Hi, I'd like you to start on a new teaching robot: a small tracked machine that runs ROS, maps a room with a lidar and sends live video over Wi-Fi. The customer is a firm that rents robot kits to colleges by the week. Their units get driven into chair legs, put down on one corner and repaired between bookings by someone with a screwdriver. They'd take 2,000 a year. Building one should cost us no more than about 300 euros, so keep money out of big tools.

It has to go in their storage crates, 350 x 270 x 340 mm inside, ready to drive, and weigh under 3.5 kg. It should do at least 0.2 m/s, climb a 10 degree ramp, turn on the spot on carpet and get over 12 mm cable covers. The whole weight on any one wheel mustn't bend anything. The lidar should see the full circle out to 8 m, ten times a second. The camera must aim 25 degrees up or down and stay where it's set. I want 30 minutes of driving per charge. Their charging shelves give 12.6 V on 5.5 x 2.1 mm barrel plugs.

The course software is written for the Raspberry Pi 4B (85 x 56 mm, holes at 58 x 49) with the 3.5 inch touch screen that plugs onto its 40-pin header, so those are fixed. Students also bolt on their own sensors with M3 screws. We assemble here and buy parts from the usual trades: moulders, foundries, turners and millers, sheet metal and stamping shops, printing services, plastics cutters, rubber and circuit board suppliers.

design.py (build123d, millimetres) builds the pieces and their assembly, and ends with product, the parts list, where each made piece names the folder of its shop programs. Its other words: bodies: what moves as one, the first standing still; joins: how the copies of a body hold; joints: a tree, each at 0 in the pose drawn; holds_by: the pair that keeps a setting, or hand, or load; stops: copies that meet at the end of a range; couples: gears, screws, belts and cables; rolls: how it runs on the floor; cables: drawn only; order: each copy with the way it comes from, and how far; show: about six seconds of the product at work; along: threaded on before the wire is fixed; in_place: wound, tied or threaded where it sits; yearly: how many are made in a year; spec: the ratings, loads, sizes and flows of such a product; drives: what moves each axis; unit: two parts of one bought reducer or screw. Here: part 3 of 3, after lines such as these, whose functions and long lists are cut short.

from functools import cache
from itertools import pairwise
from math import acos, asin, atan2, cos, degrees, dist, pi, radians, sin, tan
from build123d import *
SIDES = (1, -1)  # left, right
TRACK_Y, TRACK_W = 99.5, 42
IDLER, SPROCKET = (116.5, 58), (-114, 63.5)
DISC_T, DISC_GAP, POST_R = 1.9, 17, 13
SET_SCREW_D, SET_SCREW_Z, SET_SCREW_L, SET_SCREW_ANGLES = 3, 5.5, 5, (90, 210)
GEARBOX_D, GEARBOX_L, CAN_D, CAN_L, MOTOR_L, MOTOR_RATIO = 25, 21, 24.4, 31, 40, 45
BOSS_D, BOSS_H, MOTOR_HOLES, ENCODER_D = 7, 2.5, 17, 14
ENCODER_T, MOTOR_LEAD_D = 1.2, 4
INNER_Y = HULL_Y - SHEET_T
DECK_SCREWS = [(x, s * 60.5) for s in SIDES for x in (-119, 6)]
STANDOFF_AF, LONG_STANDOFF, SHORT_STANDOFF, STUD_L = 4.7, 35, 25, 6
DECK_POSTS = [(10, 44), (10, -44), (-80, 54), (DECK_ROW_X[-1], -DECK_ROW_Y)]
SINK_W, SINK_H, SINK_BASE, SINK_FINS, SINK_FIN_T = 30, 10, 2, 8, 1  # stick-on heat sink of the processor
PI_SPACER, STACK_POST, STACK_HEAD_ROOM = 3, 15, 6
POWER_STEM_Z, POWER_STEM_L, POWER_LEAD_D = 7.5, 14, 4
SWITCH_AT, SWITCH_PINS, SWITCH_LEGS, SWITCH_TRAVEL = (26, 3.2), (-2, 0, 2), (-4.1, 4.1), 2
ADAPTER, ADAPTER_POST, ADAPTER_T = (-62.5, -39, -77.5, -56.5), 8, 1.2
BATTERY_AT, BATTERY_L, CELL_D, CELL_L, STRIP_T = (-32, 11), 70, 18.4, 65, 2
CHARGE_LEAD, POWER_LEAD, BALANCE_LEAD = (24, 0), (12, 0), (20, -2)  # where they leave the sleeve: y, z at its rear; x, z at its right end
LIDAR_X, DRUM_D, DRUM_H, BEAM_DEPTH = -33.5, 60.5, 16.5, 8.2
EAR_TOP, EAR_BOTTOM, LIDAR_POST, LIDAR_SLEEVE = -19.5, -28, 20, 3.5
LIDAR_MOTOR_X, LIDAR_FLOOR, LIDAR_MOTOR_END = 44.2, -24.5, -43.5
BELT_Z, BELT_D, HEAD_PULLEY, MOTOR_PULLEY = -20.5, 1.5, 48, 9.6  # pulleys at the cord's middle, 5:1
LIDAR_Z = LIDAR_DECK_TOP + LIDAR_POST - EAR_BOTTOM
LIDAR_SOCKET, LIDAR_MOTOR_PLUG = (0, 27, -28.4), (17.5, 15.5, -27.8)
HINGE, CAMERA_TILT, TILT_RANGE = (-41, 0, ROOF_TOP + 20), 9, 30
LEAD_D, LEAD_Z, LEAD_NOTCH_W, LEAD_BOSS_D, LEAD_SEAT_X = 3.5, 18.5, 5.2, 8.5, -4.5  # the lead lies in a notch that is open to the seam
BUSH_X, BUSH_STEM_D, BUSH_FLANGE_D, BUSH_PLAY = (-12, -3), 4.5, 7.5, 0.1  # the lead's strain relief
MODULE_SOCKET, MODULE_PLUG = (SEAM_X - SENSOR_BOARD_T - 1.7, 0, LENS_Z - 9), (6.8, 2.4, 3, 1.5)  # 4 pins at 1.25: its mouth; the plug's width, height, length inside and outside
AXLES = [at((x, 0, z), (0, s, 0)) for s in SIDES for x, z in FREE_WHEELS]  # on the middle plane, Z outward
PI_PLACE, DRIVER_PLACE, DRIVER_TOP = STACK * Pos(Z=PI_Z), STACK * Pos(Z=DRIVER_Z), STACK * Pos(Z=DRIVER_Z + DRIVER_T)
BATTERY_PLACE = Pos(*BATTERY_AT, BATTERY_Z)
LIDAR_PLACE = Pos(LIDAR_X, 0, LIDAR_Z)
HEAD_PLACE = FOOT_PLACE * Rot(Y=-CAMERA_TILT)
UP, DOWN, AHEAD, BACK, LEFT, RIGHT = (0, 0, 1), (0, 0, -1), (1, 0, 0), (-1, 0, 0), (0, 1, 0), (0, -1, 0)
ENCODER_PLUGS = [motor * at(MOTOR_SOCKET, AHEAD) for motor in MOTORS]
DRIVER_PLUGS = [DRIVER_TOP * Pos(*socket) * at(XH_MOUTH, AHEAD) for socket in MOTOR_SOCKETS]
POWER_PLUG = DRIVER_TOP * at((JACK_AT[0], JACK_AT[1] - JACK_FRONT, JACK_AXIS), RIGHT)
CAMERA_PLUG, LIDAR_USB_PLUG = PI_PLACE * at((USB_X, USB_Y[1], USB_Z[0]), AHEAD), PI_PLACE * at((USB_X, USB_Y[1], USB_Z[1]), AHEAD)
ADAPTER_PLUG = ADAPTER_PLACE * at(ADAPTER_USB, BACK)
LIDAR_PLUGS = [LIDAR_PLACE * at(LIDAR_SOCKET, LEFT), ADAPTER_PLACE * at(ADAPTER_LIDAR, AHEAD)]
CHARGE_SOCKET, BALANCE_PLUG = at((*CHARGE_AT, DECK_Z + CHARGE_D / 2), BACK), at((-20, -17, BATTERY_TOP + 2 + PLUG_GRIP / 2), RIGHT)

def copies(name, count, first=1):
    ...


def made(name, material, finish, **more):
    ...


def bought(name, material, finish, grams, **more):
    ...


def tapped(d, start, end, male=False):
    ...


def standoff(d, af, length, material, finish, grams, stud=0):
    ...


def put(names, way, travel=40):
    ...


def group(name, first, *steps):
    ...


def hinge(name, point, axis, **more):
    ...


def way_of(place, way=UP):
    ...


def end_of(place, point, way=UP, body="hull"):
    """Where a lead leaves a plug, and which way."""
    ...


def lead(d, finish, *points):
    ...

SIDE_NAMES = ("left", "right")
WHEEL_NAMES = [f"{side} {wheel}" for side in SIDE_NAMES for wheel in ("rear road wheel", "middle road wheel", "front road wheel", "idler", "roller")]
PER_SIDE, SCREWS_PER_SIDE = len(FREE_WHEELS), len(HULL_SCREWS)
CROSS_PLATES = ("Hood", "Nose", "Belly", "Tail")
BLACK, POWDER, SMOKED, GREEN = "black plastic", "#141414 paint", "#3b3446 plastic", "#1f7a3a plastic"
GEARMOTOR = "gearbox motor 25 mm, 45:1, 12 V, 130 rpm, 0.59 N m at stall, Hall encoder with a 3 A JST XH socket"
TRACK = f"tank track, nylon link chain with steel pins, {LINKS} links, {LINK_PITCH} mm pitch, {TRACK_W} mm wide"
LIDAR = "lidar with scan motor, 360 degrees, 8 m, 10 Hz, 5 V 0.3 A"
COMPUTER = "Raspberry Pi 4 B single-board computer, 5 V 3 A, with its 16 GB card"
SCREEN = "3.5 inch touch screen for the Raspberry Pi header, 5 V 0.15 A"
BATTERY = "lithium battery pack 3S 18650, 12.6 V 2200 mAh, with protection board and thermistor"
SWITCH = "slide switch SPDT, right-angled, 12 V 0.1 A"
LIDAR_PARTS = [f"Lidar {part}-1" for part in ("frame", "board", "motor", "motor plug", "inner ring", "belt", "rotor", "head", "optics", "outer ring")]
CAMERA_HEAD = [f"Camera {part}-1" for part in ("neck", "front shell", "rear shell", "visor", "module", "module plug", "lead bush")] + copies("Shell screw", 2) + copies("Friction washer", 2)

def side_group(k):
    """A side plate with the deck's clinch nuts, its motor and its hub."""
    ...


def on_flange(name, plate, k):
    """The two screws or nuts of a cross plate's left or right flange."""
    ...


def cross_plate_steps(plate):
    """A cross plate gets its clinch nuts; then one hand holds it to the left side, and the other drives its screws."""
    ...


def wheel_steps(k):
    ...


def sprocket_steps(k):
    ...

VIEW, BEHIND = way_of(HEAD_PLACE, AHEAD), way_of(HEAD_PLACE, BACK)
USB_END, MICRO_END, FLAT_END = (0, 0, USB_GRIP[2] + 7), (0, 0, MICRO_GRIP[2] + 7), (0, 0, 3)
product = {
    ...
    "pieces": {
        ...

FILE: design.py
        **{name: entry for part in ("front shell", "rear shell", "neck", "foot") for name, entry in made(f"Camera {part}", "ABS", BLACK).items()},
        **made("Camera visor", "ABS", "#1560e8 plastic"), **made("Driver board", "FR4", GREEN),
        "Gearmotor": bought(GEARMOTOR, "steel", "zinc steel", 66, threads=[tapped(3, (0, s * MOTOR_HOLES / 2, 0), (0, s * MOTOR_HOLES / 2, -4.5)) for s in SIDES]),
        "Gearmotor rotor": bought(GEARMOTOR, "steel", "copper", 27), "Gearmotor shaft": bought(GEARMOTOR, "steel", "steel", 4),
        "Encoder board": bought(GEARMOTOR, "FR4", GREEN, 3),
        "Track": bought(TRACK, "PA6", "#33373c plastic", 112),
        "Bearing outer ring": {"bought": "BEARING 626"}, "Bearing inner ring": {"bought": "BEARING 626"},
        "Lidar frame": bought(LIDAR, "ABS", BLACK, 16), "Lidar head": bought(LIDAR, "ABS", BLACK, 18), "Lidar optics": bought(LIDAR, "aluminium", "aluminium", 14),
        "Lidar board": bought(LIDAR, "FR4", BLACK, 8), "Lidar motor": bought(LIDAR, "steel", "zinc steel", 28), "Lidar rotor": bought(LIDAR, "steel", "copper", 14),
        "Lidar inner ring": bought(LIDAR, "steel", "steel", 8), "Lidar outer ring": bought(LIDAR, "steel", "steel", 14), "Lidar belt": bought(LIDAR, "rubber", "black rubber", 0.4),
        "Lidar motor plug": bought(LIDAR, "PA66", "white plastic", 0.15),
        "Lidar adapter": bought("USB to serial adapter module for the lidar, 5 V", "FR4", GREEN, 2.5),
        "Computer": bought(COMPUTER, "FR4", GREEN, 16), "Computer sockets": bought(COMPUTER, "steel", "nickel", 25), "Computer header": bought(COMPUTER, "PBT", BLACK, 5),
        "Heat sink": bought(f"self-adhesive aluminium heat sink {SINK_W} x {SINK_W} x {SINK_H}, 14 K/W", "aluminium", "black anodised", 10),
        "Screen board": bought(SCREEN, "FR4", "#1b3f8f plastic", 18), "Screen frame": bought(SCREEN, "stainless steel", "stainless steel", 26),
        "Screen glass": bought(SCREEN, "glass", "#2a2e33 plastic", 13), "Screen tails": bought(SCREEN, "PET", "#c08a28 plastic", 0.1),
        "Inertial module": bought("nine-axis inertial module, I2C, 3.3 V", "FR4", "#1b3f8f plastic", 1.2),
        "Camera module": bought("USB camera module 720p with M12 lens, 5 V 0.2 A", "FR4", BLACK, 7),
        "Battery": bought(BATTERY, "PVC", "#0b46d8 plastic", 8), "Battery cells": bought(BATTERY, "lithium cells", "nickel", 140),
        "Battery strip": bought("self-adhesive hook-and-loop strip 46 x 20", "PA6", BLACK, 1),
        "Grommet": bought("rubber grommet for a 20 mm hole, 20 x 15, 1.5 mm panel", "rubber", "black rubber", 1.9, flexible=True),
        "Camera lead bush": bought("strain relief, moulded on the camera's USB lead", "TPE", "black rubber", 0.25),
        "Camera module plug": bought("crimp plug, 4 pins, 1.25 mm, 1 A", "PA66", "white plastic", 0.1),
        "Friction washer": bought("rubber washer 2.7 x 6 x 2, NBR", "rubber NBR", "black rubber", 0.06),
        "Camera pad": bought("double-sided acrylic foam mounting pad 20 x 24 x 1", "foam", "black rubber", 0.1),
        "Stacking header": bought("stacking header 2 x 20, 2.54 mm", "PBT", BLACK, 5), "Sensor socket": bought("low pin socket 1 x 4, 2.54 mm, 5.7 high", "PBT", BLACK, 0.4),
        "Motor socket": bought("JST XH socket, 6 pins, side entry, 3 A", "PA66", "white plastic", 0.8),
        "Power socket": bought("DC barrel socket 5.5 x 2.5 for circuit boards, PJ-063BH, 24 V 8 A", "PBT", "nickel", 2.5),
        "Power switch": bought(SWITCH, "steel", "nickel", 0.5), "Switch lever": bought(SWITCH, "PA66", BLACK, 0.03),
        "Power plug": bought("DC barrel plug 5.5 x 2.5, right-angled, 8 A", "PVC", BLACK, 2.5), "Charge socket": bought("DC barrel line socket 5.5 x 2.1, 2 A", "PVC", BLACK, 4),
        "Cable tie": bought("releasable cable tie 2.5 x 100, nylon, 80 N", "PA66", BLACK, 0.3, flexible=True),
        "Balance plug": bought("JST XH plug, 4 pins", "PA66", "white plastic", 0.35),
        "Motor plug": bought("JST XH plug, 6 pins, 3 A", "PA66", "white plastic", 0.6), "Encoder plug": bought("JST XH plug, 6 pins, 3 A", "PA66", "white plastic", 0.6),
        "Lidar plug": bought("JST PH plug, 4 pins", "PA66", "white plastic", 0.3), "Camera plug": bought("moulded USB-A plug, black", "PVC", BLACK, 6),
        "Lidar USB plug": bought("moulded USB-A plug, white", "PVC", "white plastic", 6), "Adapter plug": bought("moulded micro USB plug, white", "PVC", "white plastic", 1.5),
        "Deck standoff": standoff(3, STANDOFF_AF, LONG_STANDOFF, "brass", "brass", 4.8), "Upper roof standoff": standoff(3, STANDOFF_AF, LONG_STANDOFF, "brass", "brass", 5.6, STUD_L),
        "Lower roof standoff": standoff(3, STANDOFF_AF, SHORT_STANDOFF, "brass", "brass", 3.2), "Sprocket post": standoff(3, STANDOFF_AF, DISC_GAP, "brass", "brass", 1.9),
        "Lidar post": standoff(3, 5.5, LIDAR_POST, "nylon", BLACK, 0.5), "Stack post": standoff(2.5, 5, STACK_POST, "nylon", "white plastic", 0.25),
        "Computer spacer": bought("round spacer M2.5 x 3, bore 2.7, outside 5, nylon", "nylon", "white plastic", 0.05),
        "Adapter post": standoff(2.5, 5, ADAPTER_POST, "nylon", "white plastic", 0.15),
        "Lidar sleeve": bought("round spacer M3 x 3.5, bore 3.2, outside 4.5, nylon", "nylon", BLACK, 0.03),
        "Set screw": bought("slotted set screw with flat point M3 x 5, ISO 4766", "steel", "zinc steel", 0.24,
                            threads=[tapped(SET_SCREW_D, (0, 0, 0), (0, 0, -SET_SCREW_L), True)]),
        # The clinch nuts are type SP, for stainless sheet to 90 HRB.
        **{name: {"bought": "CLINCH M3", "material": "hardened stainless steel A286", "finish": "stainless steel"} for name in ("Hull nut", "Deck nut", "Tray nut")},
        **{name: {"bought": size} for size, names in {
            "ISO7045 M6x40": ["Axle screw"], "ISO7040 M6": ["Axle nut"], "ISO7045 M4x10": ["Hub screw"],
            "ISO7045 M3x5": ["Motor screw"], "ISO7045 M3x6": ["Hull screw", "Deck screw", "Standoff screw", "Tray screw"], "ISO7045 M3x8": ["Sprocket screw", "Roof screw"],
            "ISO7045 M3x10": ["Lidar deck screw", "Roof post screw"], "ISO7045 M3x12": ["Lidar post screw"], "ISO7045 M3x20": ["Lidar screw"],
            "ISO10511 M2.5": ["Hinge nut"], "ISO7045 M2.5x4": ["Adapter board screw"],
            "ISO7045 M2.5x8": ["Driver screw", "Adapter screw"], "ISO7045 M2.5x12": ["Stack screw"], "ISO7045 M2.5x25": ["Hinge screw"],
            "TAPPING 2.2x9.5": ["Shell screw"]}.items() for name in names},
    },
    "bodies": {
        "hull": ["Left side plate-1"],
        **{f"{side} drive": [*(f"{part}-{k + 1}" for part in ("Gearmotor shaft", "Sprocket hub", "Inner sprocket disc", "Outer sprocket disc", "Hub screw")),
                             *copies("Set screw", 2, 2 * k + 1), *copies("Sprocket post", 3, 3 * k + 1), *copies("Sprocket screw", 6, 6 * k + 1)] for k, side in enumerate(SIDE_NAMES)},
        **{f"{side} rotor": [f"Gearmotor rotor-{n}"] for n, side in enumerate(SIDE_NAMES, 1)},
        **{name: [f"Wheel-{n}", f"Bearing outer ring-{n}"] for n, name in enumerate(WHEEL_NAMES, 1)},
        "lidar scan": LIDAR_PARTS[-3:], "lidar rotor": ["Lidar rotor-1"], "camera tilt": CAMERA_HEAD, "power switch": ["Switch lever-1"],
    },
    "joins": [
        *([f"Bearing outer ring-{n}", f"Wheel-{n}", how] for n in range(1, len(WHEEL_NAMES) + 1) for how in ("press", "snap")),
        *([grommet, "Deck plate-1", "snap"] for grommet in copies("Grommet", 2)), *([washer, "Camera neck-1", "press"] for washer in copies("Friction washer", 2)),
        *([nut, f"{plate} plate-1", "press"] for plate in CROSS_PLATES for k in (0, 1) for nut in on_flange("Hull nut", plate, k)),
        *([nut, f"{side.title()} side plate-1", "press"] for k, side in enumerate(SIDE_NAMES) for nut in copies("Deck nut", 2, 2 * k + 1)),
        *([nut, "Deck plate-1", "press"] for nut in copies("Tray nut", 3)),
        # Removable thread glue locks every screw that goes into a clinch nut, a motor, a hub, a sprocket post or the foot of a deck standoff.
        # Only the tray's screws have a nylon patch instead, as the glue cracks acrylic.
        *([f"{part} screw-{n}", f"{part} nut-{n}", "glue"] for part, count in (("Hull", 2 * SCREWS_PER_SIDE), ("Deck", len(DECK_SCREWS))) for n in range(1, count + 1)),
        *([screw, f"{host}-{k // 2 + 1}", "glue"] for name, host in (("Motor screw", "Gearmotor"), ("Set screw", "Sprocket hub")) for k, screw in enumerate(copies(name, 4))),
        *([f"Hub screw-{n}", f"Sprocket hub-{n}", "glue"] for n in (1, 2)),
        *([f"Set screw-{2 * n - 1}", f"Gearmotor shaft-{n}", "glue"] for n in (1, 2)),  # the glue also wets the shaft's flat under the screw
        *([f"Standoff screw-{n}", f"Deck standoff-{n}", "glue"] for n in range(1, len(DECK_POSTS) + 1)),
        *([screw, f"Sprocket post-{k // 6 * 3 + k % 3 + 1}", "glue"] for k, screw in enumerate(copies("Sprocket screw", 12))),
        *([part, "Driver board-1", "solder"] for part in ("Stacking header-1", "Power socket-1", "Power switch-1", "Sensor socket-1", *copies("Motor socket", 2))),
        ["Computer sockets-1", "Computer-1", "solder"],
        # Plugs and headers are held by their spring contacts and come out by hand
        *([plug, socket, "press"] for plug, socket in (
            ("Encoder plug-1", "Encoder board-1"), ("Encoder plug-2", "Encoder board-2"), ("Motor plug-1", "Motor socket-1"), ("Motor plug-2", "Motor socket-2"),
            ("Power plug-1", "Power socket-1"), ("Camera plug-1", "Computer sockets-1"), ("Lidar USB plug-1", "Computer sockets-1"), ("Adapter plug-1", "Lidar adapter-1"),
            ("Lidar plug-1", "Lidar board-1"), ("Lidar plug-2", "Lidar adapter-1"), ("Inertial module-1", "Sensor socket-1"), ("Screen board-1", "Stacking header-1"),
            ("Stacking header-1", "Computer header-1"), ("Camera module plug-1", "Camera module-1"))),
        # A strip is a hook half stuck to the deck and a loop half stuck to the battery, which pulls off
        *([strip, other, "glue"] for strip in copies("Battery strip", 2) for other in ("Deck plate-1", "Battery-1")),
        ["Camera pad-1", "Roof plate-1", "glue"], ["Camera pad-1", "Camera foot-1", "glue"],
        ["Heat sink-1", "Computer sockets-1", "glue"], ["Camera visor-1", "Camera front shell-1", "glue"], ["Camera neck-1", "Camera front shell-1", "glue"],
        *(["Cable tie-1", other, "tie"] for other in ("Charge socket-1", "Deck plate-1")),
        ["Balance plug-1", "Battery-1", "rests"],  # its lead is too short to let it reach a track
    ],
    "joints": [
        *(hinge(f"{side} drive", (SPROCKET[0], s * TRACK_Y, SPROCKET[1]), LEFT) for side, s in zip(SIDE_NAMES, SIDES)),
        *(hinge(f"{side} rotor", (SPROCKET[0], s * (INNER_Y - GEARBOX_L - CAN_L / 2), SPROCKET[1]), LEFT) for side, s in zip(SIDE_NAMES, SIDES)),
        *(hinge(name, (axle * Pos(Z=TRACK_Y)).position, LEFT) for name, axle in zip(WHEEL_NAMES, AXLES)),
        hinge("lidar scan", (LIDAR_X, 0, LIDAR_Z + BELT_Z), UP), hinge("lidar rotor", (LIDAR_X + LIDAR_MOTOR_X, 0, LIDAR_Z + LIDAR_FLOOR), UP),
        hinge("camera tilt", HINGE, LEFT, range=[CAMERA_TILT - TILT_RANGE, CAMERA_TILT + TILT_RANGE], holds_by=["Friction washer-1", "Camera foot-1"]),
        {"name": "power switch", "type": "slide", "on": "hull", "moves": "power switch", "at": list((DRIVER_TOP * Pos(*SWITCH_AT, 2.2)).position), "axis": list(RIGHT),
         "range": [0, SWITCH_TRAVEL], "holds_by": ["Switch lever-1", "Power switch-1"]},
    ],
    "stops": [*({"joint": "camera tilt", "at": CAMERA_TILT + s * TILT_RANGE, "between": ["Camera neck-1", "Camera foot-1"]} for s in SIDES),
              *({"joint": "power switch", "at": end, "between": ["Switch lever-1", "Power switch-1"]} for end in (0, SWITCH_TRAVEL))],
    "couples": [
        *({"follows": f"{side} rotor", "drive": f"{side} drive", "ratio": MOTOR_RATIO, "between": [f"Gearmotor rotor-{n}", f"Gearmotor shaft-{n}"], "unit": True}
          for n, side in enumerate(SIDE_NAMES, 1)),
        *({"follows": name, "drive": f"{SIDE_NAMES[k // PER_SIDE]} drive", "between": [f"Wheel-{k + 1}", f"{('Outer', 'Inner')[k % 2]} sprocket disc-{k // PER_SIDE + 1}"],
           "belt": f"Track-{k // PER_SIDE + 1}"} for k, name in enumerate(WHEEL_NAMES)),
        {"follows": "lidar rotor", "drive": "lidar scan", "between": ["Lidar rotor-1", "Lidar head-1"], "belt": "Lidar belt-1"},
    ],
    # At the rated 100 rpm a track runs 0.27 m/s and pulls 5 N; stalled, it pulls 22.5 N.
    "drives": [*({"joint": f"{side} drive", "by": [f"Gearmotor-{n}", f"Gearmotor rotor-{n}"], "rated": 0.135, "peak": 0.59, "speed": 600} for n, side in enumerate(SIDE_NAMES, 1)),
               {"joint": "lidar scan", "by": ["Lidar motor-1", "Lidar rotor-1"], "rated": 0.003, "peak": 0.012, "speed": 3600}],
    "rolls": {"along": list(AHEAD), "wheels": [[f"{side} drive", f"Outer sprocket disc-{n}"] for n, side in enumerate(SIDE_NAMES, 1)]},

    # Rails: 12.6 V from the pack (8 A, with its own protection), by 18 AWG through the 8 A power plug, an 8 A fuse and the 50 A load switch that the slide switch works;
    #   5.1 V 3 A from the driver board's step-down converter to the computer's header, and from there to the screen and the USB sockets;
    #   3.3 V 0.1 A from the driver board's regulator for its controller, both encoders and the inertial module.
    # Track motors: one DRV8871 bridge each (3.6 A, limited to the 3 A of a stall) and a resettable fuse, by the six-core motor leads (22 AWG for the motor,
    #   3 A JST XH plugs at both ends), which also carry the encoders' supply and two channels.
    # Lidar and its motor: 5 V 0.3 A and serial data from the adapter by the four-core lead; the adapter by the white USB lead.
    # Camera: 5 V 0.2 A and video by the black USB lead. Inertial module: I2C in its socket. Screen: SPI on the stacking header.
    # Driving takes 2.9 A in all. Two stalled motors raise it to 7.4 A, which plug, fuse and load switch bear for good.
    # A motor's resettable fuse holds 1.1 A and opens from 2 A: it ends a stall in seconds, and closes again once the drive is stopped. The 8 A fuse is for a short on the board.
    # There are no brakes and no stop button: the bridges brake by shorting the motors, and the slide switch cuts every rail.
    "cables": [
        *(lead(0.7, f"{colour} plastic", end_of(HEAD_PLACE, (BUSH_X[1], y, LEAD_Z), AHEAD, "camera tilt"),
               end_of(HEAD_PLACE, (MODULE_SOCKET[0], 1.5 * y, MODULE_SOCKET[2] - MODULE_PLUG[3]), UP, "camera tilt"))
          for y, colour in zip((-1.2, -0.4, 0.4, 1.2), ("#d83020", "#f0f0ec", "#2e8b3d", "#1a1a1a"))),
        lead(LEAD_D, "black rubber", *(end_of(HEAD_PLACE, (x, 0, LEAD_Z), BACK, "camera tilt") for x in reversed(BUSH_X)),
             (-67, 2, 252), (-78, 5, 238), (-85, 4, 222), (-88, -4, 200), (-88, -20, 181), (-87, -41, 169), (-89, -62, 165.5), (-98, -80, 157), (-114, -86, 141), (-127, -76, 132),
             end_of(CAMERA_PLUG, USB_END, DOWN)),
        lead(3, "#f0f0ec plastic", end_of(LIDAR_USB_PLUG, USB_END), (-118, -71, 139.5), (-100, -69, 142), end_of(ADAPTER_PLUG, MICRO_END, DOWN)),
        lead(MOTOR_LEAD_D, "#c8321e plastic", end_of(ENCODER_PLUGS[0], FLAT_END), (-82, 12.5, 68), (-77, 8, 80), (-79, -6, 99), (-82, -16.5, 118), (-84, -18, 132),
             (-90, -25, 143), (-104, -33, 147), (-117, -25, 146.7), end_of(DRIVER_PLUGS[1], FLAT_END, DOWN)),
        lead(MOTOR_LEAD_D, "#c8321e plastic", end_of(ENCODER_PLUGS[1], FLAT_END), (-82, -14, 68), (-77, -17, 80), (-80, -21, 99), (-83, -23, 118), (-85, -27, 133),
             (-94, -37, 145), (-113, -42, 149), (-133, -31, 147.5), end_of(DRIVER_PLUGS[0], FLAT_END, DOWN)),
        lead(POWER_LEAD_D, "black rubber", end_of(BATTERY_PLACE, (-1.5 * CELL_D, *POWER_LEAD), BACK), (-76, 22.5, 127), (-85, 20, 117), (-100, 18, 109), (-128, 11, 108.5), (-151, 0, 110),
             (-161, -12, 116), (-162.5, -18, 130), (-161, -13, 144), end_of(POWER_PLUG, (POWER_STEM_L, 0, POWER_STEM_Z), BACK)),
        lead(3, "black rubber", end_of(CHARGE_SOCKET, (0, 0, 34)), (-60, 53.5, 126), (-66.5, 51, 127), (-69.5, 44.5, 129), (-66.5, 37.7, 130.7),
             end_of(BATTERY_PLACE, (-1.5 * CELL_D, *CHARGE_LEAD), AHEAD)),
        lead(2, "#a89a3c plastic", end_of(BALANCE_PLUG, FLAT_END), (-16, -31, 136.5), end_of(BATTERY_PLACE, (BALANCE_LEAD[0], 1 - BATTERY_L / 2, BALANCE_LEAD[1]), LEFT)),
        *(lead(1.1, f"{colour} plastic", end_of(LIDAR_PLUGS[0], (x, 0, FLAT_END[2])), (x - 33.5, 37, 173), (x - 33, 28, 163), (x - 32, 24.5, 156), (x - 31, 15, 148), (x - 27, -30, 147),
               (x - 25, -61, 143.4), end_of(LIDAR_PLUGS[1], (-x, 0, FLAT_END[2]), DOWN)) for x, colour in zip((-3, -1, 1, 3), ("#1a1a1a", "#2e8b3d", "#e8c020", "#d83020"))),
        *(lead(1.1, "#e86a8a plastic", end_of(LIDAR_PLACE, (LIDAR_MOTOR_X - 3 + x, CAN_D / 2 - 0.4, LIDAR_MOTOR_END + 1), LEFT), (6 + x, 14.5, 170), (3 + x, 12, 177.5 + x),
               (-4, 11.5, 180.2 + x), end_of(LIDAR_PLACE, (*LIDAR_MOTOR_PLUG[:2], LIDAR_MOTOR_PLUG[2] + x), BACK)) for x in (-0.7, 0.7)),
    ],
    "order": [
        side_group(0), side_group(1), {"put": ["@left side"]}, *(step for plate in CROSS_PLATES for step in cross_plate_steps(plate)),
        put("@right side", RIGHT, 100), put(copies("Hull screw", SCREWS_PER_SIDE, SCREWS_PER_SIDE + 1), RIGHT), *wheel_steps(0), *wheel_steps(1), *sprocket_steps(0), *sprocket_steps(1),
        group("deck", "Deck plate-1", put(copies("Tray nut", 3), DOWN, 10), put(copies("Grommet", 2), UP), put(copies("Deck standoff", 4), UP), put(copies("Standoff screw", 4), DOWN),
              put("Board tray-1", UP), put(copies("Tray screw", 3), UP), put(copies("Stack screw", 4), DOWN), put(copies("Computer spacer", 4), UP),
              put(["Computer-1", "Computer sockets-1", "Computer header-1"], UP), put("Heat sink-1", UP), put(copies("Stack post", 4), UP)),
        put("@deck", UP), put(copies("Deck screw", 4), UP),
        group("driver", "Driver board-1", put("Stacking header-1", DOWN), put([*copies("Motor socket", 2), "Power socket-1", "Sensor socket-1"], UP),
              put(["Power switch-1", "Switch lever-1"], UP)),
        put("@driver", UP), put(copies("Driver screw", 4), UP), put("Inertial module-1", UP), put(copies("Motor plug", 2), RIGHT, 15),
        put(copies("Battery strip", 2), UP), put(["Battery-1", "Battery cells-1"], UP), put(["Charge socket-1", "Balance plug-1"], UP), {"put": ["Cable tie-1"], "in_place": "tied"},
        group("lidar deck", "Lidar deck-1", put(copies("Lidar post", 3) + copies("Lower roof standoff", 4), UP), put(copies("Lidar post screw", 3) + copies("Roof post screw", 4), DOWN),
              put(copies("Adapter post", 2), DOWN), put(copies("Adapter screw", 2), UP), put("Lidar adapter-1", DOWN), put(copies("Adapter board screw", 2), DOWN),
              put("Adapter plug-1", BACK, 15), put("Lidar plug-2", AHEAD, 15)),
        put("@lidar deck", UP), put(copies("Lidar deck screw", 4), UP), put([f"Screen {part}-1" for part in ("board", "frame", "glass", "tails")], UP),
        put(LIDAR_PARTS, UP, 60), put(copies("Lidar sleeve", 3), UP), put(copies("Lidar screw", 3), UP), put("Lidar plug-1", LEFT, 8),
        put(copies("Upper roof standoff", 4), UP), put("Roof plate-1", UP), put(copies("Roof screw", 4), UP),
        group("camera neck", "Camera neck-1", put("Friction washer-1", LEFT, 10), put("Friction washer-2", RIGHT, 10)),
        group("camera head", "Camera front shell-1", put("Camera visor-1", VIEW), put("Camera module-1", BEHIND), put("Camera module plug-1", way_of(HEAD_PLACE, DOWN), 4),
              put("@camera neck", BEHIND), put("Camera lead bush-1", BEHIND), put("Camera rear shell-1", BEHIND), put(copies("Shell screw", 2), BEHIND)),
        group("camera", "Camera foot-1", put("@camera head", UP), put("Hinge nut-1", LEFT), put("Hinge screw-1", RIGHT), put("Camera pad-1", DOWN)),
        put("@camera", UP), put(["Camera plug-1", "Lidar USB plug-1"], RIGHT, 15), put("Power plug-1", BACK, 15),
    ],
    "show": [{"move": {"power switch": SWITCH_TRAVEL, "camera tilt": 28}, "seconds": 0.9}, {"move": {"camera tilt": -8, "lidar scan": 540}, "seconds": 1},
             {"move": {"roll": 300, "lidar scan": 1800}, "seconds": 2}, {"move": {"roll": 0, "lidar scan": 3060}, "seconds": 2}, {"move": {"camera tilt": 0, "lidar scan": 3240}, "seconds": 0.5}],
    "spec": {"grams": 3000, "size": [None, 242, 300], "volts": 12.6},
}
